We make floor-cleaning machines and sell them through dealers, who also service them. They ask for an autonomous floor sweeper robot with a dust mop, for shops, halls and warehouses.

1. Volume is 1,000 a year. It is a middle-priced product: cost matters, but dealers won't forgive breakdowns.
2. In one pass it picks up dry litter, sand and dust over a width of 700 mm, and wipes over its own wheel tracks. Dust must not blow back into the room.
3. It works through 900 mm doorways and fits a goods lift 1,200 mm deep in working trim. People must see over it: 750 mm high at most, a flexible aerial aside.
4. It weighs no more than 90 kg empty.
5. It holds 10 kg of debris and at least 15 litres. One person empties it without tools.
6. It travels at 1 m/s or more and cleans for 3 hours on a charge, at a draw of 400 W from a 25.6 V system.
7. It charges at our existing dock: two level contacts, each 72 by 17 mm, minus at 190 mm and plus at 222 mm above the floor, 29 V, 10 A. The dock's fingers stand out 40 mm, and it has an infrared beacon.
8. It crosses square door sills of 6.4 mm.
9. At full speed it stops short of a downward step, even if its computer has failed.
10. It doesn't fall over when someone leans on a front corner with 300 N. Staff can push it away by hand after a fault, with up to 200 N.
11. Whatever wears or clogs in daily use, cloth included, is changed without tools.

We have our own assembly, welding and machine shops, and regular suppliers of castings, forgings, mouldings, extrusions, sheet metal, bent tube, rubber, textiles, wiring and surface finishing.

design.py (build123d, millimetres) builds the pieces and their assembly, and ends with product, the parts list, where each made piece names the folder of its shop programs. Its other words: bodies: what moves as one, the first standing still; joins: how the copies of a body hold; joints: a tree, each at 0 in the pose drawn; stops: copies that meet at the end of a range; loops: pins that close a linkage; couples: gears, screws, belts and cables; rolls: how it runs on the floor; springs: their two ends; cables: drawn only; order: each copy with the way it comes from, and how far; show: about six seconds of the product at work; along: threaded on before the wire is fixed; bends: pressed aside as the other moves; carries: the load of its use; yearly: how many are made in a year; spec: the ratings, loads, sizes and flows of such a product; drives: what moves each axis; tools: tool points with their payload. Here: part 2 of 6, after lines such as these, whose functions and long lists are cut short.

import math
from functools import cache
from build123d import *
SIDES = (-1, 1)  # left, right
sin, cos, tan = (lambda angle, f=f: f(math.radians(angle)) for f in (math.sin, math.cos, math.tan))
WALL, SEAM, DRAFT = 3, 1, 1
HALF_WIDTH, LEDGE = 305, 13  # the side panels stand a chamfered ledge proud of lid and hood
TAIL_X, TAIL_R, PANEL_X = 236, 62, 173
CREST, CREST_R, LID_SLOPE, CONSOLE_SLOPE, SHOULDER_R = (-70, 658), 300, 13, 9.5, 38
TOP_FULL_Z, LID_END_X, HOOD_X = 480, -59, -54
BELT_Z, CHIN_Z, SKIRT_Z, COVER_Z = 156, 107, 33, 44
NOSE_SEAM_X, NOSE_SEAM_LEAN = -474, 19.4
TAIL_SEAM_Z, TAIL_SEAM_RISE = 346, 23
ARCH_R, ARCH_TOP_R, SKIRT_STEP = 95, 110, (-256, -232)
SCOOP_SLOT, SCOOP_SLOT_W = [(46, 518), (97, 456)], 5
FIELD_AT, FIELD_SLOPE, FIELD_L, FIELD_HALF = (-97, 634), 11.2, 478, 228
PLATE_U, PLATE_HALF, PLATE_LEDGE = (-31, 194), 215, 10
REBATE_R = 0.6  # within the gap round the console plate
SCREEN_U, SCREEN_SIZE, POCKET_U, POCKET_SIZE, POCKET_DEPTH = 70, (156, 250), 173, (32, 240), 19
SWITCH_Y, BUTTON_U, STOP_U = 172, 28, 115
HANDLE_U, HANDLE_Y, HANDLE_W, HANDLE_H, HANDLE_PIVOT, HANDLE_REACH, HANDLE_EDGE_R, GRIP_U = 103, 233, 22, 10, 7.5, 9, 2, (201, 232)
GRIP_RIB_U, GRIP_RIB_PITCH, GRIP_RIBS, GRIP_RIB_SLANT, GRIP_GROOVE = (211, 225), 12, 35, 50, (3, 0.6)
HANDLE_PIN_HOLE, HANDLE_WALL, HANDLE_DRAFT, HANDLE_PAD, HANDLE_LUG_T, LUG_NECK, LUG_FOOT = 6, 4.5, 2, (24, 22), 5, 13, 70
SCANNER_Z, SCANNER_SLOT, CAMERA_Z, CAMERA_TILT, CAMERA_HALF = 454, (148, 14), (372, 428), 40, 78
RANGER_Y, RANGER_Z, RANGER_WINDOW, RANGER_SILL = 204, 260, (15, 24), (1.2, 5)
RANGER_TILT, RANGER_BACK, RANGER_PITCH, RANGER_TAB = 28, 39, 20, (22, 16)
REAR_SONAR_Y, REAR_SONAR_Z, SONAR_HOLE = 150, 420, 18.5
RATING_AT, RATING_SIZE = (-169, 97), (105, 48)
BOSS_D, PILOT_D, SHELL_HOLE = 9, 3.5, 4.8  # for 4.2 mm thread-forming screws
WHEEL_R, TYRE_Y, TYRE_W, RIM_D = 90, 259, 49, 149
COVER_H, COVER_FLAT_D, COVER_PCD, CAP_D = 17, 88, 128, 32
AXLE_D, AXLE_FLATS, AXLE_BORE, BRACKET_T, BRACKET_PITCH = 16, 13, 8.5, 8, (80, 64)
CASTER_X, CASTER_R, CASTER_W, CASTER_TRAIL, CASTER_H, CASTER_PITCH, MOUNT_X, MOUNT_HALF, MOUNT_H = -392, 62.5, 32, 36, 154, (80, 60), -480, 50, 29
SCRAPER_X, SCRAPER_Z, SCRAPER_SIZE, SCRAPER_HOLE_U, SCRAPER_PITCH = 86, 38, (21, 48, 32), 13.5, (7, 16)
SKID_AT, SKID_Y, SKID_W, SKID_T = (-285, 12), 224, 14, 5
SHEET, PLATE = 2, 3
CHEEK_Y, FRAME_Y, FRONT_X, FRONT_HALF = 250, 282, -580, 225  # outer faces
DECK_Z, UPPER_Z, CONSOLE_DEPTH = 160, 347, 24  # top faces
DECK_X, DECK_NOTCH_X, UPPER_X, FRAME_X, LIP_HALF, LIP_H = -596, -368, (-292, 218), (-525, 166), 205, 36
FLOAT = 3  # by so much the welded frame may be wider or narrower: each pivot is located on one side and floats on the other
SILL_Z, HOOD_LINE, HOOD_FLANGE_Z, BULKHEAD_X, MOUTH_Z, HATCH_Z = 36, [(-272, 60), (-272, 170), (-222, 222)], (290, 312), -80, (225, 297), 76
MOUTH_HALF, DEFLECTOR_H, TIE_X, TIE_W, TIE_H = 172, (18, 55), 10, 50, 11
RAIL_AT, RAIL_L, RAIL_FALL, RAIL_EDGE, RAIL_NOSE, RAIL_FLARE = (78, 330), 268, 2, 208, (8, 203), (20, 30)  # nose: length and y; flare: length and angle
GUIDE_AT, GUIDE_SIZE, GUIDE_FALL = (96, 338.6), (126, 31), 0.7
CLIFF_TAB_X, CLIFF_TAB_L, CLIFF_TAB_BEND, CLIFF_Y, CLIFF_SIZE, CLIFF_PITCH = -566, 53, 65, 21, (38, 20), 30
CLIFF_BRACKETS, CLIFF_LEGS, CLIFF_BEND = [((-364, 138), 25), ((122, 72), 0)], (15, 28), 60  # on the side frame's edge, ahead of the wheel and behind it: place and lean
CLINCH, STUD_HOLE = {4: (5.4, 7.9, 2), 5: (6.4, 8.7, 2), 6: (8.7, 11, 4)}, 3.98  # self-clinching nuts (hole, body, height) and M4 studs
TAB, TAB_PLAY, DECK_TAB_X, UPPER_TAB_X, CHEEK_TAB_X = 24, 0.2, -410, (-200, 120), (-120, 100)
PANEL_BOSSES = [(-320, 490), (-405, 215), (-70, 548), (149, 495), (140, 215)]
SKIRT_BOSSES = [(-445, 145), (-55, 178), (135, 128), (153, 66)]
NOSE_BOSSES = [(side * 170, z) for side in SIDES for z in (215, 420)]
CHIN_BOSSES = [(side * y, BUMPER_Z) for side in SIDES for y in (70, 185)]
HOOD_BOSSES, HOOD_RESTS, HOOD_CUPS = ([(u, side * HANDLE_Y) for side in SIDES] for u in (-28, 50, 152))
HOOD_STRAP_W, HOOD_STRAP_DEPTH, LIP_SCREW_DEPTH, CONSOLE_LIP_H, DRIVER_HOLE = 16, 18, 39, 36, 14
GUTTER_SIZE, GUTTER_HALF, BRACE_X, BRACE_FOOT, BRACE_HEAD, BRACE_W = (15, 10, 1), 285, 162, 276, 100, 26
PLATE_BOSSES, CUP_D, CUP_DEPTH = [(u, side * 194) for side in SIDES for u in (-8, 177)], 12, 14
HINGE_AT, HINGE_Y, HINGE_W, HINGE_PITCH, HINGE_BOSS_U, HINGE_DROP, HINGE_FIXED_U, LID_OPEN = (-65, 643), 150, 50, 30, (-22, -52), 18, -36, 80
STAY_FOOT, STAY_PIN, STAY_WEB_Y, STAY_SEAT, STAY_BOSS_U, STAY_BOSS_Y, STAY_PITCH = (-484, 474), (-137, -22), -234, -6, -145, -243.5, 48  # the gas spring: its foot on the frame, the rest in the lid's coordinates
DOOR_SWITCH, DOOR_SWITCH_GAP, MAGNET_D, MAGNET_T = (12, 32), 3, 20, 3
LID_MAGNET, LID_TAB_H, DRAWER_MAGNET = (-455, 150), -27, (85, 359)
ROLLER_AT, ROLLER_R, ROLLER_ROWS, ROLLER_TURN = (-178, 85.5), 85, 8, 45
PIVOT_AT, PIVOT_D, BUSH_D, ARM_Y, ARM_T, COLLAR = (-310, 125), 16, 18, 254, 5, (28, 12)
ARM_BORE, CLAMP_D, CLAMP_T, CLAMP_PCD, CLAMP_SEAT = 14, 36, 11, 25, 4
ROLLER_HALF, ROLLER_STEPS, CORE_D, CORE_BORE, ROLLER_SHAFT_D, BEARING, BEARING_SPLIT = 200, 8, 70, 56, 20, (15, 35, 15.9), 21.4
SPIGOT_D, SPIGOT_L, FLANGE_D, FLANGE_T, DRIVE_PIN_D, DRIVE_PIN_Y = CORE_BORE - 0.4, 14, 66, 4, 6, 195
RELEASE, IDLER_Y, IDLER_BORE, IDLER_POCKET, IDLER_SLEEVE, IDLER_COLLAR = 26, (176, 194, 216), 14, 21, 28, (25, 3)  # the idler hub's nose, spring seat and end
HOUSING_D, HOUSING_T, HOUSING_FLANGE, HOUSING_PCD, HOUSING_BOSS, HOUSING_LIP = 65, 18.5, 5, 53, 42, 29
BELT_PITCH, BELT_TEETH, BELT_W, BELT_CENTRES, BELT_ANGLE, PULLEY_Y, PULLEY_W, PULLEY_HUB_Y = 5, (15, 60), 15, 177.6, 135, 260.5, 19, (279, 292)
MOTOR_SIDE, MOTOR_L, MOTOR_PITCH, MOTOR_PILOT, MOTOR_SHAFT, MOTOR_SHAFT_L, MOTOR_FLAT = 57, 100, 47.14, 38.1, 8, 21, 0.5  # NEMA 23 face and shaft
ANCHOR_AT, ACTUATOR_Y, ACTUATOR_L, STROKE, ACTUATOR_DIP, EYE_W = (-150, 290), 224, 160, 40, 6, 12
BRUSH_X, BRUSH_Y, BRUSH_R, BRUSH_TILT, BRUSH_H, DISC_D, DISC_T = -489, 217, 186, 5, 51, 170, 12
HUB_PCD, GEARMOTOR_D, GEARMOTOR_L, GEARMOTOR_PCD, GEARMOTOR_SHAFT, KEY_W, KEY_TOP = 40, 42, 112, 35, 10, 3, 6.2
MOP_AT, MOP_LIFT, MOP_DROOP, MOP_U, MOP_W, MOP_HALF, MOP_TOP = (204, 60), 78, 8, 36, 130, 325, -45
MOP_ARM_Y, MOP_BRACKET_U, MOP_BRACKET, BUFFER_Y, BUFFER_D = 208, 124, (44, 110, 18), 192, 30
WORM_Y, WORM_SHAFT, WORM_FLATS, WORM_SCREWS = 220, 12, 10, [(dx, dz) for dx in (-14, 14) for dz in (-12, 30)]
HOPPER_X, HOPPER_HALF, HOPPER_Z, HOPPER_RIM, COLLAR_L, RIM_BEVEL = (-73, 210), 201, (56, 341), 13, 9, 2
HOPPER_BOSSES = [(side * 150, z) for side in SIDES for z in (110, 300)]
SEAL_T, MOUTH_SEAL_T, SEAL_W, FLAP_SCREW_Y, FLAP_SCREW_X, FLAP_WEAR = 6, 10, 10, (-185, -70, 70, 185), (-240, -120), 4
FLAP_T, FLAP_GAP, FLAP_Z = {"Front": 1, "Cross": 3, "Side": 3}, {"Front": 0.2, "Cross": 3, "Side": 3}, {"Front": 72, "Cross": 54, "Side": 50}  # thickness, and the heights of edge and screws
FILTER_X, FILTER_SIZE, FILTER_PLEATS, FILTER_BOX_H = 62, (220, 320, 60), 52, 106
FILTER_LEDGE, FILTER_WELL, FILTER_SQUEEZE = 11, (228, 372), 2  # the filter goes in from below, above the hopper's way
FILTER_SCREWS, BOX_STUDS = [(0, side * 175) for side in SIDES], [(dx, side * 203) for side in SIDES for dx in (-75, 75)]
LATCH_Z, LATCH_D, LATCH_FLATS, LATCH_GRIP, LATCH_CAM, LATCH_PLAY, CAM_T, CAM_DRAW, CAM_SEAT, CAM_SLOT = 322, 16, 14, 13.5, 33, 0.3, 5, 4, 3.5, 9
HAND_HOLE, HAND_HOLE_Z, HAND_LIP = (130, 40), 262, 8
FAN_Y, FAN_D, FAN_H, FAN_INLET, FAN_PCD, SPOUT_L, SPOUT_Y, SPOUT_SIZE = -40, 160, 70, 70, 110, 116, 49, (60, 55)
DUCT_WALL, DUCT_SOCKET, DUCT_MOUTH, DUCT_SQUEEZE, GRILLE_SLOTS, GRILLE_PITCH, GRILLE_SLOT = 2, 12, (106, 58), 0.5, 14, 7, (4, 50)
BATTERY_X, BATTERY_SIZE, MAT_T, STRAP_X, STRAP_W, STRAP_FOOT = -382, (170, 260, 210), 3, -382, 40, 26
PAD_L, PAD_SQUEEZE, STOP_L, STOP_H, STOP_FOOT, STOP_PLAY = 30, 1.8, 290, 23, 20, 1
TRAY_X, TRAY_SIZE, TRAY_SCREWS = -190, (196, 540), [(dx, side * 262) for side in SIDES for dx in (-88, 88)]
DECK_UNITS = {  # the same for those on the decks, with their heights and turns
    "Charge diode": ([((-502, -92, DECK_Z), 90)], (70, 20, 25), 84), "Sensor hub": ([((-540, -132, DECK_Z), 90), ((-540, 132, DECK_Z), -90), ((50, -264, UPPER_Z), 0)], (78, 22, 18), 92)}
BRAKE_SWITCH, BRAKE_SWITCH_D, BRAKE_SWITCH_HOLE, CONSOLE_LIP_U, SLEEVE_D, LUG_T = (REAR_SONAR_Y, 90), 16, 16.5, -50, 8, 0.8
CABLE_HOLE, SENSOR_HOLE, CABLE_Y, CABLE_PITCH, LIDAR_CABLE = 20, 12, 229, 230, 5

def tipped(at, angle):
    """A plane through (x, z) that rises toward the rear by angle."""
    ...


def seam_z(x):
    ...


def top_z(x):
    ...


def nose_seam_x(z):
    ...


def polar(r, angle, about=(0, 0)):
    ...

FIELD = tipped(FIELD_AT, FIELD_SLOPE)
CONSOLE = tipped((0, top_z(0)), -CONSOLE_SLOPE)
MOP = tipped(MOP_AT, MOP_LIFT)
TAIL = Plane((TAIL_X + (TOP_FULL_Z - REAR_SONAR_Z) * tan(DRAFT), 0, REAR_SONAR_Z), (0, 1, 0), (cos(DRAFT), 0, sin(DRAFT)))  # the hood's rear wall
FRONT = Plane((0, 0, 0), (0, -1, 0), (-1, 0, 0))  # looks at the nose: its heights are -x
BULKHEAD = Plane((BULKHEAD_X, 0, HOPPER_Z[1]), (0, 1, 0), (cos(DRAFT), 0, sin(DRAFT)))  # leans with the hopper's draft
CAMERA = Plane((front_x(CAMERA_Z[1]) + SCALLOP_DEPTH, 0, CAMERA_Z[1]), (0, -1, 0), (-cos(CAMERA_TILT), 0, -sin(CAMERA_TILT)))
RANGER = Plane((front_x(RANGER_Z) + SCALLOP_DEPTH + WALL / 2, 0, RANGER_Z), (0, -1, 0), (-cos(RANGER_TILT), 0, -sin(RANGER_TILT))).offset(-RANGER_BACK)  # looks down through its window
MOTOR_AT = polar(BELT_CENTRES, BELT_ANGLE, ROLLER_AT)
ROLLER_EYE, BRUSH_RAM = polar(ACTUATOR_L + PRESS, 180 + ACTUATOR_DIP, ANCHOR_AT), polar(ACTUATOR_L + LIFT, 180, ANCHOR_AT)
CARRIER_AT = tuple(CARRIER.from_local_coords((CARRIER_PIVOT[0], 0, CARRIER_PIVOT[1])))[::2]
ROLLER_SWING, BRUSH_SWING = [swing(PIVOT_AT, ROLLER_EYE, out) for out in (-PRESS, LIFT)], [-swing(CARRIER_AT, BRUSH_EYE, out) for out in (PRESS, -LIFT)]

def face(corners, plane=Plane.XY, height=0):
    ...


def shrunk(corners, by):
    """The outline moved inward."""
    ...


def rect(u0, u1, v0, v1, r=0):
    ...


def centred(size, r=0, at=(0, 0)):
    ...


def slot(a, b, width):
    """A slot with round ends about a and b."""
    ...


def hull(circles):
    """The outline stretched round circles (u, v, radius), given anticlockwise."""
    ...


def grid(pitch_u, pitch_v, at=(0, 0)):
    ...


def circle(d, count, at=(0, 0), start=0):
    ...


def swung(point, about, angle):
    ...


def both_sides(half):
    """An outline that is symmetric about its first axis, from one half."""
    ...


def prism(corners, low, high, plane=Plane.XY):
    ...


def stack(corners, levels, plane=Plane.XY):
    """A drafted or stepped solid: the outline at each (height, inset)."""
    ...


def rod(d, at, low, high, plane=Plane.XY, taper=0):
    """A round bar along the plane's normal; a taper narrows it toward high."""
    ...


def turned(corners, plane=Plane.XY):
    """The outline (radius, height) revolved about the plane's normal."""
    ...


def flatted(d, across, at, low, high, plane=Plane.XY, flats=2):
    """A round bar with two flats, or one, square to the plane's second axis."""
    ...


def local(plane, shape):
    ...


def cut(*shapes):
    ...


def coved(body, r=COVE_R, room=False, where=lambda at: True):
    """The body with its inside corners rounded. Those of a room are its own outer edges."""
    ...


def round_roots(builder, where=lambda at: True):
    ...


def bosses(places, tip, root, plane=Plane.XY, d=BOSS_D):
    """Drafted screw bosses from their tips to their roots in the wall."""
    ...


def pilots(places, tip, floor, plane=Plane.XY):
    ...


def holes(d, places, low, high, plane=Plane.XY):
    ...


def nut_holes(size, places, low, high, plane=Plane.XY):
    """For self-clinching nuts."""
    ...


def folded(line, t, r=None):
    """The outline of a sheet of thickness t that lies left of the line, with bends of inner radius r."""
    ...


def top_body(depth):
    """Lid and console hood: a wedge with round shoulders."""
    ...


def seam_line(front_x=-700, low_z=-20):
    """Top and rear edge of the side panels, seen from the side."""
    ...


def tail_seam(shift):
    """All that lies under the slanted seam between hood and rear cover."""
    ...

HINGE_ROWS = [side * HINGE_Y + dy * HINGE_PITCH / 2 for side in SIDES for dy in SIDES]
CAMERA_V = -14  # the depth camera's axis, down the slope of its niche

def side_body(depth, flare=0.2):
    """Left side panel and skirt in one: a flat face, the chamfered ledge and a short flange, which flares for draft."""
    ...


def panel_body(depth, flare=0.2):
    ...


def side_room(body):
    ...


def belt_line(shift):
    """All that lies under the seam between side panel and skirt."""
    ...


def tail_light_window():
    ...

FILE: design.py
@cache
def make_left_panel():
    with BuildPart() as panel:
        add(panel_body(0))
        cut(side_room(panel_body(WALL)), belt_line(SEAM / 2), prism([(nose_seam_x(z) + SEAM / 2, z) for z in (40, 700)] + [(-800, 700), (-800, 40)], 200, 400, Plane.XZ))
        add(bosses(PANEL_BOSSES, FRAME_Y, HALF_WIDTH - WALL / 2, Plane.XZ))
        round_roots(panel, lambda at: any(math.dist((at.X, at.Z), boss) < BOSS_D for boss in PANEL_BOSSES))
        cut(*pilots(PANEL_BOSSES, FRAME_Y, HALF_WIDTH - WALL, Plane.XZ), prism(slot(*SCOOP_SLOT, SCOOP_SLOT_W), 270, 310, Plane.XZ), *tail_light_window())
    return panel.part


def make_right_panel():
    return mirror(make_left_panel(), Plane.XZ)


WHEEL_ARCH = [(-ARCH_R, -60), (ARCH_R, -60), (ARCH_R, WHEEL_R + ARCH_R, ARCH_R - 0.5), (-ARCH_R, WHEEL_R + ARCH_R, ARCH_R - 0.5)]


@cache
def make_left_skirt():
    under = [(-800, -100), (-800, CHIN_Z), (SKIRT_STEP[0], CHIN_Z, 26), (SKIRT_STEP[1], SKIRT_Z, 28), (300, SKIRT_Z), (300, -100)]
    with BuildPart() as skirt:
        add(side_body(0) - side_room(side_body(WALL)))
        extrude(face(shrunk(WHEEL_ARCH, -2.2), Plane.XZ, HALF_WIDTH - 1), 1 - 2 * WALL, taper=2 * DRAFT)  # bead round the arch
        add(coved(skirt.part, where=lambda at: abs(at.X) < 2 * ARCH_R and 0 < at.Z < WHEEL_R + 2 * ARCH_R), mode=Mode.REPLACE)
        add(belt_line(-SEAM / 2), mode=Mode.INTERSECT)
        cut(prism(under, 200, 400, Plane.XZ), stack(WHEEL_ARCH, [(HALF_WIDTH - 10, -0.2), (HALF_WIDTH + 1, 0)], Plane.XZ), prism(rect(-800, NOSE_SEAM_X, 0, 300), 200, 400, Plane.XZ))
        add(bosses(SKIRT_BOSSES, FRAME_Y, HALF_WIDTH - WALL / 2, Plane.XZ))
        round_roots(skirt)
        cut(*pilots(SKIRT_BOSSES, FRAME_Y, HALF_WIDTH - WALL, Plane.XZ))
    return skirt.part


def make_right_skirt():
    return mirror(make_left_skirt(), Plane.XZ)


def make_rating_plate():
    with BuildPart() as plate:
        with BuildSketch():
            RectangleRounded(*RATING_SIZE, 2)
        extrude(amount=0.5)
    return plate.part


PLATE_OUTLINE = both_sides([(PLATE_U[0], PLATE_HALF, 34), (PLATE_U[1], PLATE_HALF, 10)])


@cache
def hood_body(depth):
    """In the console's coordinates, with the rebate for the console plate, cups for its bosses, and under the handle's arms cups for two screws."""
    cups = [rod(CUP_D + 2 * depth, at, 0, -floor - depth, taper=DRAFT) for places, floor in ((PLATE_BOSSES, CUP_DEPTH), (HOOD_CUPS, CONSOLE_DEPTH - WALL)) for at in places]
    return local(CONSOLE, top_body(depth)) - stack(PLATE_OUTLINE, [(-WALL - depth, -0.6 - 0.8 * depth), (5, -0.9 - 0.8 * depth)]) - cups


@cache
def hood_trim():
    front = prism(rect(-900, HOOD_X, 0, 900), -501, 501, Plane.XZ)
    return local(CONSOLE, prism(shrunk(seam_line(), -SEAM), -499, 499, Plane.XZ) + front + tail_seam(SEAM))


EXHAUST_Z = UPPER_Z + FILTER_BOX_H + SPOUT_SIZE[1] / 2


def grille():
    """The fan's exhaust, in the hood's rear wall."""
    (u, _, h), (width, height) = CONSOLE.to_local_coords(Vector(TAIL_X, 0, EXHAUST_Z)), GRILLE_SLOT
    rows = [(k - (GRILLE_SLOTS - 1) / 2) * GRILLE_PITCH for k in range(GRILLE_SLOTS)]
    return [stack(slot(*((y, h + end * (height - width) / 2) for end in SIDES), width), [(u - 10, 0.15), (u + 8, -0.15)], Plane.YZ) for y in rows]


@cache
def hood_moulding():
    front, rear, half = PLATE_U[0] + 19, PLATE_U[1] - PLATE_LEDGE, PLATE_HALF - PLATE_LEDGE
    window = both_sides([(front, half - 37, 14), (front + 32, half, 14), (rear - 34, half, 14), (rear, half - 37, 14), (rear, 134), (PLATE_U[1] - 0.5, 126)])
    with BuildPart() as hood:
        add(coved(hood_body(0), REBATE_R) - coved(hood_body(WALL), room=True, where=lambda at: at.Z > -CONSOLE_DEPTH) - hood_trim())
        add(bosses(HOOD_BOSSES, -HOOD_STRAP_DEPTH, 1 - WALL) + bosses(HOOD_RESTS, -CONSOLE_DEPTH, 1 - WALL))
        round_roots(hood)
        cut(*pilots(HOOD_BOSSES, -HOOD_STRAP_DEPTH, -WALL - 1), *pilots(HOOD_RESTS, -CONSOLE_DEPTH, -WALL - 0.5), *holes(4.5, HOOD_CUPS, -CONSOLE_DEPTH, WALL - CONSOLE_DEPTH), *grille())
        cut(prism(window, -10, 1), *holes(SHELL_HOLE, PLATE_BOSSES, -CUP_DEPTH - WALL, -CUP_DEPTH))
        cut(*(prism(shrunk(centred(HANDLE_PAD, 1, (HANDLE_U, side * HANDLE_Y)), -1), -10, 1) for side in SIDES))  # for the handle's pads
    return hood.part


HOOD_TAIL, REAR_SONARS = Plane(CONSOLE.location.inverse() * TAIL.location), [(side * REAR_SONAR_Y, 0) for side in SIDES]


def make_console_hood():
    with BuildPart() as hood:
        add(hood_moulding())
        cut(*holes(SONAR_HOLE, REAR_SONARS, -WALL - 1, 1, HOOD_TAIL), rod(BRAKE_SWITCH_HOLE, BRAKE_SWITCH, -WALL - 1, 1, HOOD_TAIL))
    return hood.part


LIP_SCREWS = [(y, -LIP_SCREW_DEPTH) for _, y in HOOD_BOSSES]


def make_hood_strap():
    """Screwed under the hood on the bench, it reaches round the console frame's lip, where its screw is seen when the lid is open."""
    u, under = HOOD_BOSSES[0][0], -HOOD_STRAP_DEPTH - SHEET
    with BuildPart() as strap:
        add(prism(folded([(CONSOLE_LIP_U, -LIP_SCREW_DEPTH - 8), (CONSOLE_LIP_U, under), (u + 8, under)], SHEET), -HOOD_STRAP_W / 2, HOOD_STRAP_W / 2, Plane.XZ))
        cut(rod(SHELL_HOLE, (u, 0), under, under + SHEET), rod(SHELL_HOLE, (0, -LIP_SCREW_DEPTH), CONSOLE_LIP_U - SHEET, CONSOLE_LIP_U, Plane.YZ))
    return strap.part


def make_gutter():
    """Sealed to the console frame's lip under the gap between lid and hood, it leads spills out past both side frames."""
    width, height, wall = GUTTER_SIZE
    with BuildPart() as gutter:
        with BuildSketch(Plane.YZ):
            Rectangle(width, height, align=(Align.CENTER, Align.MIN))
            with Locations((0, wall)):
                Rectangle(width - 2 * wall, height, align=(Align.CENTER, Align.MIN), mode=Mode.SUBTRACT)
        extrude(amount=GUTTER_HALF, both=True)
    return gutter.part


def pocket(depth):
    return stack(centred(POCKET_SIZE, 5, (POCKET_U, 0)), [(-POCKET_DEPTH - depth, 3 - depth), (-depth / 2, -depth)])


CONSOLE_HOLES = {"Stop button": ((STOP_U, -SWITCH_Y), 22), "Key switch": ((STOP_U, SWITCH_Y), 22), "Power button": ((BUTTON_U, -SWITCH_Y), 16), "Antenna": ((BUTTON_U, SWITCH_Y), 8)}


def make_console_plate():
    with BuildPart() as plate:
        add(prism(PLATE_OUTLINE, -WALL, 0))
        add(pocket(WALL))  # finger pocket under the handle
        add(bosses(PLATE_BOSSES, -CUP_DEPTH, -WALL))
        cut(pocket(0))
        add(coved(plate.part, where=lambda at: abs(at.Y) < SWITCH_Y), mode=Mode.REPLACE)
        round_roots(plate)
        cut(*pilots(PLATE_BOSSES, -CUP_DEPTH, -WALL), prism(shrunk(centred(SCREEN_SIZE, 8, (SCREEN_U, 0)), 6), -WALL, 0))
        cut(*(rod(d + 0.3, at, -WALL, 0) for at, d in CONSOLE_HOLES.values()))
    return plate.part


def handle_skin(height):
    """All that lies under a height over the console, which rolls off at the rear."""
    bend = (CONSOLE.to_local_coords(Vector(TAIL_X - 2, 0, top_z(TAIL_X - 2)))).X
    return prism(shrunk([(40, -60), (40, 0), (bend, 0, SHOULDER_R), (bend + 60 * tan(CONSOLE_SLOPE + DRAFT), -60)], -height), -300, 300, Plane.XZ)


HANDLE_OUTLINE = [(HANDLE_U, HANDLE_Y + HANDLE_W / 2), (GRIP_U[1], HANDLE_Y + HANDLE_W / 2, 28), (GRIP_U[1], -HANDLE_Y - HANDLE_W / 2, 28), (HANDLE_U, -HANDLE_Y - HANDLE_W / 2),
                  (HANDLE_U, HANDLE_W / 2 - HANDLE_Y), (GRIP_U[0], HANDLE_W / 2 - HANDLE_Y, 10), (GRIP_U[0], HANDLE_Y - HANDLE_W / 2, 10), (HANDLE_U, HANDLE_Y - HANDLE_W / 2)]
KNUCKLE = [(HANDLE_U - HANDLE_PIVOT, 1, HANDLE_PIVOT - 1), (HANDLE_U + 18, 1), (HANDLE_U + 18, HANDLE_H), (HANDLE_U + 13, HANDLE_H, 6),
           (HANDLE_U + 8, HANDLE_PIVOT + HANDLE_REACH, 4), (HANDLE_U - HANDLE_PIVOT, HANDLE_PIVOT + HANDLE_REACH)]


@cache
def handle_casting():
    """Solid arms and a hollow, ribbed grip. Each arm ends in a slit knuckle whose square corner stops it upright on a steel pad."""
    drafted = lambda outline, way=1: stack(outline, [(h, way * (h - HANDLE_H / 2) * tan(HANDLE_DRAFT)) for h in (-15, 20)])
    crown = lambda part: (part.edges() - part.faces().sort_by(Axis.Z)[0].edges()).filter_by(lambda edge: abs((edge % 0.5).Z) < 0.99)
    run, (width, depth) = (GRIP_RIB_U[1] - GRIP_RIB_U[0]) / 2 * tan(GRIP_RIB_SLANT), GRIP_GROOVE
    rows = [(k - (GRIP_RIBS - 1) / 2) * GRIP_RIB_PITCH for k in range(GRIP_RIBS)]
    with BuildPart() as hollow:
        add(drafted(rect(GRIP_U[0] + HANDLE_WALL, GRIP_U[1] - HANDLE_WALL, HANDLE_W - HANDLE_Y, HANDLE_Y - HANDLE_W, 8)) & handle_skin(HANDLE_H - HANDLE_WALL))
        fillet(crown(hollow), HANDLE_EDGE_R)
    with BuildPart() as handle:
        add(drafted(HANDLE_OUTLINE) & handle_skin(HANDLE_H))
        fillet(crown(handle).filter_by(lambda edge: edge.center().X > HANDLE_U + 1), HANDLE_EDGE_R)
        cut(handle_skin(1), hollow.part)
        cut(*(prism(slot((GRIP_RIB_U[0], y + run), (GRIP_RIB_U[1], y - run), width), -5, 15) - handle_skin(HANDLE_H - depth) for y in rows))
        for side in SIDES:
            y = side * HANDLE_Y
            add(prism(KNUCKLE, -300, 300, Plane.XZ) & drafted(centred((40, HANDLE_W), 0, (HANDLE_U, y))))
            add(stack(centred((17, 11), 2, (HANDLE_U + 28, y + side * 4)), [(HANDLE_H - 1, 0), (HANDLE_H + 4, 0.6)]))  # thumb stop
            add(prism(centred((12, 4), 0, (HANDLE_U + 72, y + side * 7)), 0, 2))  # foot
            cut(drafted(centred((18, HANDLE_LUG_T + 2), 0, (HANDLE_U, y)), -1))
    return handle.part


def make_handle():
    with BuildPart() as handle:
        add(handle_casting())
        cut(rod(HANDLE_PIN_HOLE, (HANDLE_U, HANDLE_PIVOT), -300, 300, Plane.XZ))
    return handle.part


TAIL_GROWTH = (TOP_FULL_Z - TAIL_SEAM_Z - 14) * tan(DRAFT)  # the hood's draft, down to its lower edge
COVER_X = TAIL_X + TAIL_GROWTH
BUFFER_Z = MOP.from_local_coords((MOP_BRACKET_U, 0, MOP_TOP + MOP_BRACKET[2])).Z + 3


@cache
def cover_body(depth, flare=1):
    half = HALF_WIDTH - LEDGE + TAIL_GROWTH
    plan = both_sides([(60, half + 2 * flare), (COVER_X, half - flare, TAIL_R)])
    grip = stack(centred(HAND_HOLE, 14, (0, HAND_HOLE_Z)), [(COVER_X - HAND_LIP, 0.5 - depth), (COVER_X + 1, -depth)], Plane.YZ)  # fingers go through and hook behind its collar
    return prism(shrunk(plan, depth), 0, 460) - grip


@cache
def cover_trim():
    return prism(rect(0, 420, -400, 400), -20, 520) - (tail_seam(-SEAM) & prism(rect(PANEL_X + SEAM, 390, -390, 390), -40, 500))


def hopper_rear_x(z):
    return HOPPER_X[1] - (HOPPER_Z[1] - z) * tan(DRAFT)


def make_rear_cover():
    inside = COVER_X - WALL
    with BuildPart() as cover:
        add(cover_body(0) - cover_body(WALL) - cover_trim() - prism(rect(0, 400, -400, 400), -10, COVER_Z))
        for y, z in HOPPER_BOSSES:
            add(bosses([(y, z)], hopper_rear_x(z), inside + 1, Plane.YZ))
            cut(*pilots([(y, z)], hopper_rear_x(z), inside, Plane.YZ))
        cut(*(prism(centred((16, 204), 3, (side * MOP_ARM_Y, COVER_Z)), inside - 5, COVER_X + 1, Plane.YZ) for side in SIDES))  # for the mop's arms and their pegs
        add(bosses([DRAWER_MAGNET], inside - 2.5, inside + 1, Plane.YZ, MAGNET_D + 4))
        cut(flatted(LATCH_D + 0.3, LATCH_FLATS + 0.2, (0, LATCH_Z), inside, COVER_X, Plane.YZ))  # for the latch
        cut(rod(MAGNET_D + 0.1, DRAWER_MAGNET, inside - MAGNET_T, inside, Plane.YZ), *holes(6.6, [(side * BUFFER_Y, BUFFER_Z) for side in SIDES], inside, COVER_X, Plane.YZ))
    return cover.part


COVER_SCREWS = circle(COVER_PCD, 6)


@cache
def wheel_cover_body(depth):
    r, flat = RIM_D / 2, COVER_FLAT_D / 2
    dome = [(0, -depth), (r - depth, -depth), (r - depth - 0.1, 3 - 0.8 * depth), (flat + 7 - 0.2 * depth, COVER_H - depth, 40 - depth), (0, COVER_H - depth)]
    return turned(dome)


@cache
def wheel_cover_moulding():
    with BuildPart() as cover:
        add(wheel_cover_body(0) - wheel_cover_body(2.5))
        add([boss & wheel_cover_body(1) for boss in bosses(COVER_SCREWS, 0, 15, d=10)])
        cut(*(rod(7.5, at, 20, 4, taper=1) for at in COVER_SCREWS), *holes(3.4, COVER_SCREWS, 0, 5), rod(CAP_D + 0.6, (0, 0), COVER_H - 0.5, COVER_H))
    return cover.part


def make_wheel_cover():
    with BuildPart() as cover:
        add(wheel_cover_moulding())
        cut(rod(8, (0, 0), 0, COVER_H))
    return cover.part


def make_hub_cap():
    with BuildPart() as cap:
        with BuildSketch():
            Circle(CAP_D / 2)
        extrude(amount=1)
    return cap.part


# ---- The welded frame. Tapped holes are drawn at their thread's size.

CHEEK_IN, FRAME_IN = CHEEK_Y - PLATE, FRAME_Y - SHEET
WHEEL_SCREWS = grid(*BRACKET_PITCH, (0, WHEEL_R))
WORM_PLACES = [(MOP_AT[0] + dx, MOP_AT[1] + dz) for dx, dz in WORM_SCREWS]
SIDE_FLAP_SCREWS, FRONT_FLAP_SCREWS, REAR_FLAP_SCREWS = [(x, FLAP_Z["Side"]) for x in FLAP_SCREW_X], [(y, FLAP_Z["Front"]) for y in FLAP_SCREW_Y], [(y, FLAP_Z["Cross"] - HOPPER_Z[1]) for y in FLAP_SCREW_Y]
CABLE_HOLES = [(RAIL_AT[0] + dx * CABLE_PITCH / 2, side * CABLE_Y) for dx in SIDES for side in SIDES]
STRAP_SCREWS = [(STRAP_X, side * (BATTERY_SIZE[1] / 2 + STRAP_FOOT - 9)) for side in SIDES]
CLIFF_SCREWS, CLIFF_ROOT = [(side * CLIFF_PITCH / 2, 0) for side in SIDES], (CLIFF_TAB_X, -PLATE)
CLIFF_TAB = Plane(tipped(polar(CLIFF_TAB_L - 11, -CLIFF_TAB_BEND, CLIFF_ROOT), 180 - CLIFF_TAB_BEND).location * Rot(0, 0, 90))  # the sensors' seat, on the deck
CLIFF_SEAT = Plane((0, *polar(CLIFF_LEGS[1] - 12, 180 + CLIFF_BEND, (-PLATE, 0))), (1, 0, 0), (0, -sin(CLIFF_BEND), cos(CLIFF_BEND))).offset(PLATE)  # and on a bracket
RANGER_SCREWS = grid(2 * RANGER_Y, RANGER_PITCH)
SCANNER_SCREWS = [(side * 62, SCANNER_Z) for side in SIDES]
CAMERA_SCREWS, CAMERA_BACK = [(side * 22.5, CAMERA_V + 1) for side in SIDES], -19.5
CLIFF_CABLE_HOLES = [(CLIFF_TAB_X + 10, side * 64) for side in SIDES]
SENSOR_CABLE_HOLES = [(-72, CAMERA_Z[1] - 4)]
HINGE_SCREWS = [(HINGE_FIXED_U, y) for y in HINGE_ROWS]
CASTER_SCREWS, CASTER_NUT_HOLE = grid(*CASTER_PITCH), 14
SWITCH_TAB_X = COVER_X - WALL - MAGNET_T - DOOR_SWITCH_GAP - 5


def tab(x, t):
    return prism(centred((TAB, 2 * FRAME_Y), 0, (x, 0)), -t, 0)


def under_console_frame(x):
    return top_z(x) - (CONSOLE_DEPTH + PLATE) / cos(CONSOLE_SLOPE)


def deck_screws(height):
    """Of the units that stand on the deck at this height."""
    return [polar(end * pitch / 2, turn, at) for places, _, pitch in DECK_UNITS.values() for at, turn in places if at[2] == height for end in SIDES]


SCRAPER_HOLES = grid(*SCRAPER_PITCH, (SCRAPER_HOLE_U, 0))
SCRAPER_SCREWS = [(SCRAPER_X + u, SCRAPER_Z + h) for u, h in SCRAPER_HOLES if h > 0]


def make_cheek():
    """Wall of roller chamber and hopper bay, which carries a wheel and all pivots. It lies from y = -PLATE to 0."""
    top, under_deck = UPPER_Z - SHEET, DECK_Z - PLATE
    outline = [(-400, under_deck), (-400, 116, 10), (-290, 100, 15), (-280, SILL_Z, 5), (226, SILL_Z, 8), (226, 110, 10), (196, 150, 20), (196, top), (-256, top), (-256, 188, 10), (-275, 169, 5), (-275, under_deck, 2)]
    with BuildPart() as cheek:
        add(prism(outline, 0, PLATE, Plane.XZ))
        add([prism(centred((TAB, 2 * SHEET), 0, (x, top)), 0, PLATE, Plane.XZ) for x in CHEEK_TAB_X])
        cut(*(prism(w, 0, PLATE, Plane.XZ) for w in (rect(40, 166, 152, 296, 20), rect(72, 164, 54, 136, 12), slot(*(swung(ROLLER_AT, PIVOT_AT, angle) for angle in ROLLER_SWING), IDLER_COLLAR[0] + 4))))
        for d, places in ((36, [(0, WHEEL_R)]), (9, WHEEL_SCREWS), (BUSH_D, [PIVOT_AT]), (6.4, [CARRIER_AT]), (CLINCH[6][0], [ANCHOR_AT, MOP_AT]), (CLINCH[4][0], SIDE_FLAP_SCREWS), (4.5, WORM_PLACES), (DRIVER_HOLE, SKIRT_BOSSES[1:2]), (3, SCRAPER_SCREWS)):
            cut(*holes(d, places, 0, PLATE, Plane.XZ))
    return cheek.part


def make_side_frame():
    """Carries the shells. It lies from y = -SHEET to 0."""
    x0, x1 = FRAME_X
    (front, lean), (rear, _), half = *CLIFF_BRACKETS, CLIFF_SIZE[0] / 2 + 2
    outline = [(x0, 120, 4), (front[0] - (front[1] - 120) / tan(lean), 120, 10), (*polar(half, lean, front), 2), (DECK_NOTCH_X, 200, 20), (DECK_NOTCH_X, 250, 15), (-270, 250, 15), (-117, 162, 10), (-67, 162, 4), (-25, 188, 90), (100, 188, 90),
               (100, rear[1], 2), (rear[0] + half, rear[1], 1), (rear[0] + half, 56, 4), (x1, 56, 4),
               (x1, under_console_frame(x1)), (-50, under_console_frame(-50)), (-62, seam_z(-62) - 12, 10), (x0, seam_z(x0) - 22, 8)]
    windows = [rect(-495, -418, 185, 250, 15), [(-495, 275, 15), (-335, 275, 15), (-335, 470, 15), (-495, 452, 15)], [(-300, 372, 15), (-40, 372, 15), (-40, 526, 15), (-300, 490, 15)],
               [(-14, 372, 15), (128, 372, 15), (128, 562, 15), (-14, 586, 15)], [(-235, 322, 10), (-235, 262, 10), (-150, 218, 15), (122, 218, 15), (122, 322, 15)]]
    slots = [centred((TAB + 2 * TAB_PLAY, t + 2 * TAB_PLAY), 0, (x, z - t / 2)) for x, z, t in ((DECK_TAB_X, DECK_Z, PLATE), *((x, UPPER_Z, SHEET) for x in UPPER_TAB_X))]
    with BuildPart() as frame:
        add(prism(outline, 0, SHEET, Plane.XZ))
        cut(*(prism(w, 0, SHEET, Plane.XZ) for w in windows + slots), *holes(SHELL_HOLE, PANEL_BOSSES + SKIRT_BOSSES, 0, SHEET, Plane.XZ), *nut_holes(6, [STAY_FOOT], 0, SHEET, Plane.XZ))
    return frame.part

def make_front_deck():
    """Carries battery and caster. Its lip backs the chin, and a lanced tab aims two cliff sensors at the floor ahead. Its top is z = 0."""
    outline = both_sides([(DECK_X + 2 * PLATE, LIP_HALF), (DECK_X + 10, LIP_HALF, 3), (DECK_X + 10, 226), (FRAME_X[0] - 9, FRAME_IN), (DECK_NOTCH_X, FRAME_IN), (DECK_NOTCH_X, CHEEK_Y, 4), (-280, CHEEK_Y), (-280, CHEEK_IN - 1), (HOOD_LINE[0][0], CHEEK_IN - 1)])
    half = CLIFF_Y + CLIFF_SIZE[0] / 2 + 2
    with BuildPart() as deck:
        add([prism(outline, -PLATE, 0), tab(DECK_TAB_X, PLATE)])
        add(prism(folded([(DECK_X + 10, 0), (DECK_X, 0), (DECK_X, -LIP_H)], PLATE), -LIP_HALF, LIP_HALF, Plane.XZ))
        cut(*(prism(slot((BRUSH_X - 14, side * BRUSH_Y), (BRUSH_X + 2, side * BRUSH_Y), GEARMOTOR_D + 14), -PLATE, 0) for side in SIDES))
        cut(prism(rect(-396, -324, -CHEEK_IN, 9 - CHEEK_IN, 2), -PLATE, 0))  # for the carrier's lever
        cut(prism(rect(CLIFF_TAB_X - 6, CLIFF_TAB_X + CLIFF_TAB_L + 5, -half - 4, half + 4, 1), -PLATE, 0))
        add(prism(folded([(CLIFF_TAB_X - 10, -PLATE), CLIFF_ROOT, polar(CLIFF_TAB_L, -CLIFF_TAB_BEND, CLIFF_ROOT)], PLATE), -half, half, Plane.XZ))
        cut(*holes(3, [(side * CLIFF_Y + u, 0) for side in SIDES for u, _ in CLIFF_SCREWS], -PLATE, 0, CLIFF_TAB))
        for d, places in ((CLINCH[5][0], STRAP_SCREWS), (CLINCH[4][0], deck_screws(DECK_Z)), (CABLE_HOLE, CLIFF_CABLE_HOLES), (CASTER_NUT_HOLE, grid(*CASTER_PITCH, (CASTER_X, 0)))):
            cut(*holes(d, places, -PLATE, 0))
        cut(*holes(SHELL_HOLE, [(y, z - DECK_Z) for y, z in CHIN_BOSSES], -DECK_X - PLATE, -DECK_X, FRONT))
    return deck.part


def make_cliff_bracket():
    """Welded on the side frame's edge, it aims a sensor at the floor outside the wheel's track."""
    with BuildPart() as bracket:
        add(prism(folded([polar(CLIFF_LEGS[1], 180 + CLIFF_BEND, (-PLATE, 0)), (-PLATE, 0), (CLIFF_LEGS[0], 0)], PLATE), -CLIFF_SIZE[0] / 2 - 1, CLIFF_SIZE[0] / 2 + 1, Plane.YZ))
        cut(*holes(3, CLIFF_SCREWS, -PLATE, 0, CLIFF_SEAT))
    return bracket.part


def make_upper_deck():
    """Roof of the hopper bay: it carries filter box and electronics. Its top is z = 0."""
    x0, x1 = UPPER_X
    stop_x, y = COVER_X - WALL, DRAWER_MAGNET[0]
    outline = both_sides([(x0 + 2 * SHEET, 190), (x0 + 8, 190, 3), (x0 + 8, FRAME_IN), (FRAME_X[1], FRAME_IN), (x1, 228), (x1, 45, 3), (stop_x - 2 * SHEET, 45)])
    with BuildPart() as deck:
        add([prism(outline, -SHEET, 0), *(tab(x, SHEET) for x in UPPER_TAB_X)])
        add(prism(folded([(x0 + 10, 0), (x0, 0), (x0, -24)], SHEET), -190, 190, Plane.XZ))
        add(prism(folded([(stop_x - 10, -SHEET), (stop_x, -SHEET), (stop_x, 20)], SHEET), -45, 45, Plane.XZ))  # the drawer's stop
        add(prism(folded([(x1 - 5, -SHEET), (SWITCH_TAB_X, -SHEET), (SWITCH_TAB_X, 24)], SHEET), -y - 15, 15 - y, Plane.XZ))  # for the drawer's switch
        slots = [centred((TAB + 2 * TAB_PLAY, PLATE + 2 * TAB_PLAY), 0, (x, side * (CHEEK_Y - PLATE / 2))) for x in CHEEK_TAB_X for side in SIDES]
        slots.append(rect(COVER_X - LATCH_GRIP - CAM_SLOT, COVER_X - LATCH_GRIP + LATCH_PLAY, -28, 28, 1))  # the latch's cam swings into it
        cut(*(prism(w, -SHEET, 0) for w in slots + [centred((130, 340), 20, (TRAY_X, 0)), shrunk(centred(FILTER_WELL, 12, (FILTER_X, 0)), -2)]))
        cut(rod(DOOR_SWITCH[0] + 0.5, (y, DRAWER_MAGNET[1] - UPPER_Z), SWITCH_TAB_X - SHEET, SWITCH_TAB_X, Plane.YZ))
        for d, x, places in ((STUD_HOLE, FILTER_X, BOX_STUDS), (CLINCH[4][0], TRAY_X, TRAY_SCREWS), (CABLE_HOLE, 0, CABLE_HOLES), (CLINCH[4][0], 0, deck_screws(UPPER_Z)),
                             (11, TRAY_X, [at for at in UNIT_SCREWS if abs(at[0]) > 70] + BRIDGE_SCREWS)):
            cut(*holes(d, [(x + dx, y) for dx, y in places], -SHEET, 0))
    return deck.part


HOOD_FLANGE = [tuple(BULKHEAD.from_local_coords((0, z - HOPPER_Z[1], -2 * SHEET)))[::2] for z in HOOD_FLANGE_Z]


def make_roller_hood():
    """Leads what the roller throws over its top in under the top of the hopper's mouth. Its flange lies on the bulkhead and hides the mouth's edge."""
    with BuildPart() as hood:
        add(prism(folded((HOOD_LINE + HOOD_FLANGE)[::-1], SHEET), -CHEEK_IN, CHEEK_IN, Plane.XZ))
        cut(*nut_holes(4, FRONT_FLAP_SCREWS, HOOD_LINE[0][0], HOOD_LINE[0][0] + SHEET, Plane.YZ))
    return hood.part


HOOD_SLOPE = tipped(HOOD_LINE[2], math.degrees(math.atan2(HOOD_FLANGE[0][1] - HOOD_LINE[2][1], HOOD_FLANGE[0][0] - HOOD_LINE[2][0]))).offset(-SHEET)
DEFLECTOR_ENDS = (2, CHEEK_IN - SHEET), (math.dist(HOOD_LINE[2], HOOD_FLANGE[0]) - 3, MOUTH_HALF - SHEET)


def make_deflector():
    """Stands under the hood, and turns what the roller's end throws into the hopper's mouth."""
    length, (low, high) = math.dist(*DEFLECTOR_ENDS), DEFLECTOR_H
    with BuildPart() as deflector:
        add(prism([(0, 0), (0, -low, 3), (70, -high, 10), (length - 38, -high, 3), (length, 0)], -SHEET / 2, SHEET / 2, Plane.XZ))
    return deflector.part


def hatch():
    """In the bulkhead: the hopper's mouth stands in its top and the hopper's wall shuts the rest. The roller is changed through it."""
    return rect(-MOUTH_HALF - WALL - 2, MOUTH_HALF + WALL + 2, HATCH_Z - HOPPER_Z[1], MOUTH_Z[1] + WALL + 2 - HOPPER_Z[1], 13)


def make_bulkhead():
    with BuildPart() as bulkhead:
        add(prism(rect(-CHEEK_IN, CHEEK_IN, SILL_Z + 2 - HOPPER_Z[1], UPPER_Z - SHEET - HOPPER_Z[1]), -SHEET, 0))
        cut(prism(hatch(), -SHEET, 0), *nut_holes(4, REAR_FLAP_SCREWS, -SHEET, 0))
    return bulkhead.part


def make_front_frame():
    """Carries the nose and its sensors; lanced tabs tip depth camera and rangers down, and one on top holds the lid's switch."""
    half = [(FRAME_X[0] + 22, FRAME_IN), (FRAME_X[0], FRAME_IN), (FRONT_X, FRONT_HALF)]
    tip = CAMERA.from_local_coords((0, -4, CAMERA_BACK))
    root_z = tip.Z - (FRONT_X - tip.X) / tan(CAMERA_TILT)
    ranger_tip, ranger_root, tab_half = RANGER.from_local_coords((0, -RANGER_TAB[1], 0)), RANGER.origin.Z + (RANGER.origin.X - FRONT_X) / tan(RANGER_TILT), RANGER_TAB[0] / 2
    with BuildPart() as frame:
        add(prism(folded(both_sides(half), SHEET), DECK_Z, 474))
        windows = [rect(-122, 122, 180, 380, 12), rect(-50, 50, root_z - 4, 452, 2), *(centred((36, 160), 10, (side * 158, 318)) for side in SIDES)]
        windows += [rect(y - tab_half - 3, y + tab_half + 3, RANGER_Z - 8, ranger_root + 3) for y in (-RANGER_Y, RANGER_Y)]
        cut(*(prism(w, -FRONT_X - SHEET, -FRONT_X, FRONT) for w in windows))
        wings = [Plane(((FRONT_X + FRAME_X[0]) / 2, side * (FRONT_HALF + FRAME_IN) / 2, 318), (0, 0, 1), (FRONT_HALF - FRAME_IN, side * (FRAME_X[0] - FRONT_X), 0)) for side in SIDES]
        cut(*(prism(centred((250, 40), 15), -2 * SHEET, 2 * SHEET, wing) for wing in wings))
        add(prism(folded([(tip.X, tip.Z), (FRONT_X, root_z), (FRONT_X, root_z - 10)], SHEET), -46, 46, Plane.XZ))
        add([prism(folded([(FRONT_X, ranger_root + 10), (FRONT_X, ranger_root), (ranger_tip.X, ranger_tip.Z)], SHEET), y - tab_half, y + tab_half, Plane.XZ) for y in (-RANGER_Y, RANGER_Y)])
        end, y = FIELD.from_local_coords((LID_MAGNET[0] + 13, 0, LID_TAB_H - SHEET)), LID_MAGNET[1]
        add(prism(folded([(FRONT_X + SHEET, 470), (FRONT_X + SHEET, end.Z - (end.X - FRONT_X - SHEET) * tan(FIELD_SLOPE)), (end.X, end.Z)], SHEET), -y - 25, 25 - y, Plane.XZ))
        cut(rod(DOOR_SWITCH[0] + 0.5, LID_MAGNET, LID_TAB_H - SHEET, LID_TAB_H, FIELD))
        for d, places in ((SHELL_HOLE, NOSE_BOSSES), (3.4, SCANNER_SCREWS), (SENSOR_HOLE, SENSOR_CABLE_HOLES)):
            cut(*holes(d, places, -FRONT_X - SHEET, -FRONT_X, FRONT))
        cut(*holes(3.4, CAMERA_SCREWS, CAMERA_BACK - SHEET, CAMERA_BACK, CAMERA), *holes(3.4, RANGER_SCREWS, -SHEET, 0, RANGER))
    return frame.part


def make_console_frame():
    """Carries hood, lid hinges and handle. Its top is z = 0."""
    lip = CONSOLE_LIP_U
    outline = both_sides([(lip + 2 * PLATE, 262), (lip + 10, 262, 3), (lip + 10, FRAME_Y - 1), (164, FRAME_Y - 1), (184, 236, 5)])
    with BuildPart() as frame:
        add([prism(outline, -PLATE, 0), prism(folded([(lip + 10, 0), (lip, 0), (lip, -CONSOLE_LIP_H)], PLATE), -262, 262, Plane.XZ)])
        cut(*(prism(w, -PLATE, 0) for w in (rect(-14, 156, -130, 130, 12), *(centred((136, 52), 12, (74, side * SWITCH_Y)) for side in SIDES))))
        cut(*(prism(centred((TAB / 2 + 2 * TAB_PLAY, HANDLE_LUG_T + 2 * TAB_PLAY), 0, (HANDLE_U, side * HANDLE_Y)), -PLATE, 0) for side in SIDES))
        cut(*nut_holes(4, HOOD_CUPS, -PLATE, 0), *nut_holes(5, HINGE_SCREWS, -PLATE, 0), *nut_holes(4, [(y, h + CONSOLE_DEPTH) for y, h in LIP_SCREWS], lip, lip + PLATE, Plane.YZ))
    return frame.part


def make_console_brace():
    """An arch over the filter box, from the upper deck to the console frame: it takes what pushes the handle sideways."""
    top = under_console_frame(BRACE_X + SHEET)
    arch = [(-BRACE_FOOT, UPPER_Z), (BRACE_FOOT, UPPER_Z), (BRACE_HEAD, top, 5), (-BRACE_HEAD, top, 5)]
    lean = math.degrees(math.atan2(BRACE_FOOT - BRACE_HEAD, top - UPPER_Z))
    foot, head = BRACE_FOOT - BRACE_W / cos(lean), BRACE_HEAD - BRACE_W * tan(45 - lean / 2)
    with BuildPart() as brace:
        add(prism(arch, 0, SHEET, Plane.YZ))
        cut(prism([(-foot, UPPER_Z), (foot, UPPER_Z), (head, top - BRACE_W, 40), (-head, top - BRACE_W, 40)], 0, SHEET, Plane.YZ))
    return brace.part


def make_handle_lug():
    """About the handle's pin. Its long foot spreads the handle's moment over the console frame."""
    foot, shoulder, neck = -HANDLE_PIVOT - CONSOLE_DEPTH, -HANDLE_PIVOT - HANDLE_LUG_T, LUG_NECK / 2
    half = [(foot - PLATE, TAB / 4), (foot, TAB / 4), (foot, LUG_FOOT / 2), (foot + 5, LUG_FOOT / 2, 2), (shoulder, HANDLE_PAD[0] / 2), (shoulder, neck), (neck, neck, neck - 0.1)]
    with BuildPart() as lug:
        add(prism([(v, u, *r) for u, v, *r in both_sides(half)], -HANDLE_LUG_T / 2, HANDLE_LUG_T / 2, Plane.XZ))
        cut(rod(HANDLE_PIN_HOLE + 0.2, (0, 0), -HANDLE_LUG_T, HANDLE_LUG_T, Plane.XZ))
    return lug.part


def make_handle_pad():
    """Welded on the lug's shoulder, flush with the hood."""
    with BuildPart() as pad:
        with BuildSketch():
            RectangleRounded(*HANDLE_PAD, 1)
            Rectangle(LUG_NECK + 2 * TAB_PLAY, HANDLE_LUG_T + 2 * TAB_PLAY, mode=Mode.SUBTRACT)
        extrude(amount=-HANDLE_LUG_T)
    return pad.part


def make_cross_tie():
    """Joins the cheeks under the hopper, where the wheels would spread them."""
    with BuildPart() as tie:
        add(prism(folded([(TIE_W / 2, 0), (TIE_W / 2, TIE_H), (-TIE_W / 2, TIE_H), (-TIE_W / 2, 0)], SHEET), -CHEEK_IN, CHEEK_IN, Plane.XZ))
    return tie.part


def make_battery_stop():
    with BuildPart() as stop:
        add(prism(folded([(0, STOP_H), (0, 0), (STOP_FOOT, 0)], SHEET), -STOP_L / 2, STOP_L / 2, Plane.XZ))
    return stop.part


RAIL_CABLE_HOLES = [(end * CABLE_PITCH / 2, CABLE_Y) for end in SIDES]


def make_hopper_rail():
    """Its top is z = 0, its leg lies on the right cheek. Its ends flare down and outward, and have a nose that stops the hopper's tooth."""
    half, (nose, nose_y), (flare, angle) = RAIL_L / 2, RAIL_NOSE, RAIL_FLARE
    end = prism(folded([polar(flare, -angle, (half, 0)), (half, 0), (half - nose, 0)], SHEET), 10 - CHEEK_IN, -nose_y, Plane.XZ)
    end -= prism([(4, nose_y), (flare, nose_y), (flare, RAIL_EDGE + 1)], -SHEET - 1, 1, tipped((half, 0), -angle))
    with BuildPart() as rail:
        add([prism(folded([(CHEEK_IN, -22), (CHEEK_IN, 0), (RAIL_EDGE, 0)], SHEET), 4 - half, half - 4, Plane.YZ), end, end.mirror(Plane.YZ)])
        cut(*holes(CABLE_HOLE, RAIL_CABLE_HOLES, -SHEET, 0))
    return rail.part


def make_drawer_guide():
    """Stands out from the cheek above the rail. The hopper's ear runs under it, so that the drawn drawer can't tip."""
    with BuildPart() as guide:
        with BuildSketch():
            RectangleRounded(*GUIDE_SIZE, 2)
        extrude(amount=SHEET)
    return guide.part


def make_tip_skid():
    """Hangs from deck and roller hood behind a side brush, and meets the floor when a front corner is pressed down by 5 degrees."""
    (x, z), wall, top, step = SKID_AT, HOOD_LINE[0][0], DECK_Z - PLATE, FLAP_Z["Front"] + 16
    front, rear = x - SKID_W / 2, x + SKID_W / 2
    with BuildPart() as skid:
        add(prism([(front, z, SKID_W / 2), (rear, z, SKID_W / 2), (rear, step, 3), (wall, step + 7), (wall, top), (front, top)], -SKID_T / 2, SKID_T / 2, Plane.XZ))
    return skid.part


def make_caster_mount():
    """A channel under the deck, which leads the caster's moment to the roller hood and the front battery stop. Its top is z = 0."""
    with BuildPart() as mount:
        add(prism(folded([(MOUNT_HALF, -MOUNT_H), (MOUNT_HALF, 0), (-MOUNT_HALF, 0), (-MOUNT_HALF, -MOUNT_H)], PLATE), MOUNT_X - CASTER_X, HOOD_LINE[0][0] - CASTER_X, Plane.YZ))
        cut(*nut_holes(6, CASTER_SCREWS, -PLATE, 0), rod(PIVOT_D + 6, (PIVOT_AT[0] - CASTER_X, PIVOT_AT[1] - CASTER_H - PLATE), -MOUNT_HALF, MOUNT_HALF, Plane.XZ))
    return mount.part


# ---- Wheels. Their heights run outward from the middle of the robot.

def make_wheel_bracket():
    with BuildPart() as bracket:
        with BuildSketch():
            RectangleRounded(BRACKET_PITCH[0] + 26, BRACKET_PITCH[1] + 26, 10)
            with GridLocations(*BRACKET_PITCH, 2, 2):
                Circle(4, mode=Mode.SUBTRACT)
        extrude(amount=BRACKET_T)
        cut(flatted(AXLE_D + 0.2, AXLE_FLATS + 0.2, (0, 0), 0, BRACKET_T))
    return bracket.part


def make_scraper():
    """A channel behind the tyre that strips litter off it. It is turned over when its edge is worn."""
    leg, width, height = SCRAPER_SIZE
    with BuildPart() as scraper:
        add(prism(folded([(leg, width / 2), (0, width / 2), (0, -width / 2), (leg, -width / 2)], SHEET), -height / 2, height / 2))
        cut(*holes(3.4, SCRAPER_HOLES, -width, width, Plane.XZ))
    return scraper.part


AXLE_END_Y = CHEEK_Y - 11


def make_hub_stator():
    seat = CHEEK_Y + BRACKET_T
    with BuildPart() as stator:
        add(flatted(AXLE_D, AXLE_FLATS, (0, 0), AXLE_END_Y, seat))
        add(turned([(0, seat), (12, seat), (12, TYRE_Y + 8), (59.5, TYRE_Y + 8), (59.5, TYRE_Y + TYRE_W - 9), (12, TYRE_Y + TYRE_W - 9), (12, TYRE_Y + TYRE_W - 3), (0, TYRE_Y + TYRE_W - 3)]))
        cut(rod(AXLE_BORE, (0, 0), AXLE_END_Y, seat))
    return stator.part


def make_hub_rotor():
    y0, y1 = TYRE_Y + 1, TYRE_Y + TYRE_W - 1
    with BuildPart() as rotor:
        add(turned([(12.03, y0), (RIM_D / 2, y0), (RIM_D / 2, y1), (12.03, y1), (12.03, y1 - 7.9), (60.3, y1 - 7.9), (60.3, y0 + 6.9), (12.03, y0 + 6.9)]))
        cut(*holes(3, COVER_SCREWS, y1 - 8, y1))
    return rotor.part


def make_tyre():
    return turned([(RIM_D / 2, TYRE_Y), (WHEEL_R, TYRE_Y, 7), (WHEEL_R, TYRE_Y + TYRE_W, 7), (RIM_D / 2, TYRE_Y + TYRE_W)])


def make_caster_plate():
    with BuildPart() as plate:
        add([prism(centred((100, 85), 8), CASTER_H - 3, CASTER_H), turned([(0, CASTER_H - 21), (9, CASTER_H - 21), (9, CASTER_H - 18), (6, CASTER_H - 18), (6, CASTER_H - 9), (24, CASTER_H - 9), (24, CASTER_H - 3), (0, CASTER_H - 3)])])
        cut(*holes(6.6, CASTER_SCREWS, CASTER_H - 3, CASTER_H))
    return plate.part


def make_caster_fork():
    top, axle, inner = CASTER_H - 9.05, (CASTER_TRAIL, CASTER_R), CASTER_W / 2 + 3
    leg = [(-22, top - 4), (CASTER_TRAIL - 7, CASTER_R - 15, 10), (CASTER_TRAIL + 15, CASTER_R - 8, 10), (22, top - 4)]
    with BuildPart() as fork:
        add([rod(64, (0, 0), top - 8.9, top), *(prism(leg, side * inner, side * (inner + 3), Plane.XZ) for side in SIDES), rod(10, axle, -inner - 5, inner + 5, Plane.XZ)])
        cut(rod(12.1, (0, 0), top - 9, top))
    return fork.part


def make_caster_wheel():
    half = CASTER_W / 2
    return turned(both_sides([(5.03, half + 2.8), (16, half + 2.8), (16, half), (CASTER_R, half, 12)]))


# ---- Roller and its lift

ARM_OUT = ARM_Y + ARM_T
HOUSING_SCREWS = circle(HOUSING_PCD, 3, start=90)
MOTOR_SCREWS = grid(MOTOR_PITCH, MOTOR_PITCH, MOTOR_AT)
CLAMP_SCREWS = [polar(CLAMP_PCD / 2, angle) for angle in (120, 240)]


def arm(side, circles):
    """It lies from y = -ARM_T to 0; its hole at the roller keeps the bearing's outer ring in."""
    with BuildPart() as link:
        add(prism(hull([(*PIVOT_AT, 20), (*ROLLER_AT, 35), *circles]), 0, ARM_T, Plane.XZ))
        cut(rod(ARM_BORE, PIVOT_AT, 0, ARM_T, Plane.XZ), rod(HOUSING_LIP, ROLLER_AT, 0, ARM_T, Plane.XZ))
        cut(*holes(4, [(PIVOT_AT[0] - side * u, PIVOT_AT[1] + v) for u, v in CLAMP_SCREWS], 0, ARM_T, Plane.XZ))
        cut(*holes(5, circle(HOUSING_PCD, 3, ROLLER_AT, 90), 0, ARM_T, Plane.XZ))
    return link.part


def make_idler_arm():
    return arm(-1, [])


def make_drive_arm():
    """Carries the motor in slots that tension the belt, and rises as the lift's lever."""
    tension = lambda at, width: prism(slot(polar(-2, BELT_ANGLE, at), polar(2, BELT_ANGLE, at), width), 0, ARM_T, Plane.XZ)
    with BuildPart() as link:
        add(arm(1, [(*ROLLER_EYE, 15), (*MOTOR_AT, 44)]))
        cut(tension(MOTOR_AT, MOTOR_PILOT + 0.4), *(tension(at, 5.5) for at in MOTOR_SCREWS), *nut_holes(6, [ROLLER_EYE], 0, ARM_T, Plane.XZ))
    return link.part


SHAFT_END, SHAFT_D, SEAT_D = ARM_OUT + CLAMP_T, PIVOT_D - 0.05, ARM_BORE - 0.03
ROLLER_ENDS, PULLEY_FLAT, PULLEY_FLAT_Y = (ROLLER_HALF - SPIGOT_L, PULLEY_HUB_Y[1] - 0.2), 1.5, PULLEY_HUB_Y[0] - 0.5
IDLER_ENDS, IDLER_GUIDE, IDLER_STOP = (IDLER_Y[0] - FLOAT, ARM_OUT + BEARING[2] - 0.2), IDLER_BORE - 0.15, IDLER_Y[2] + RELEASE
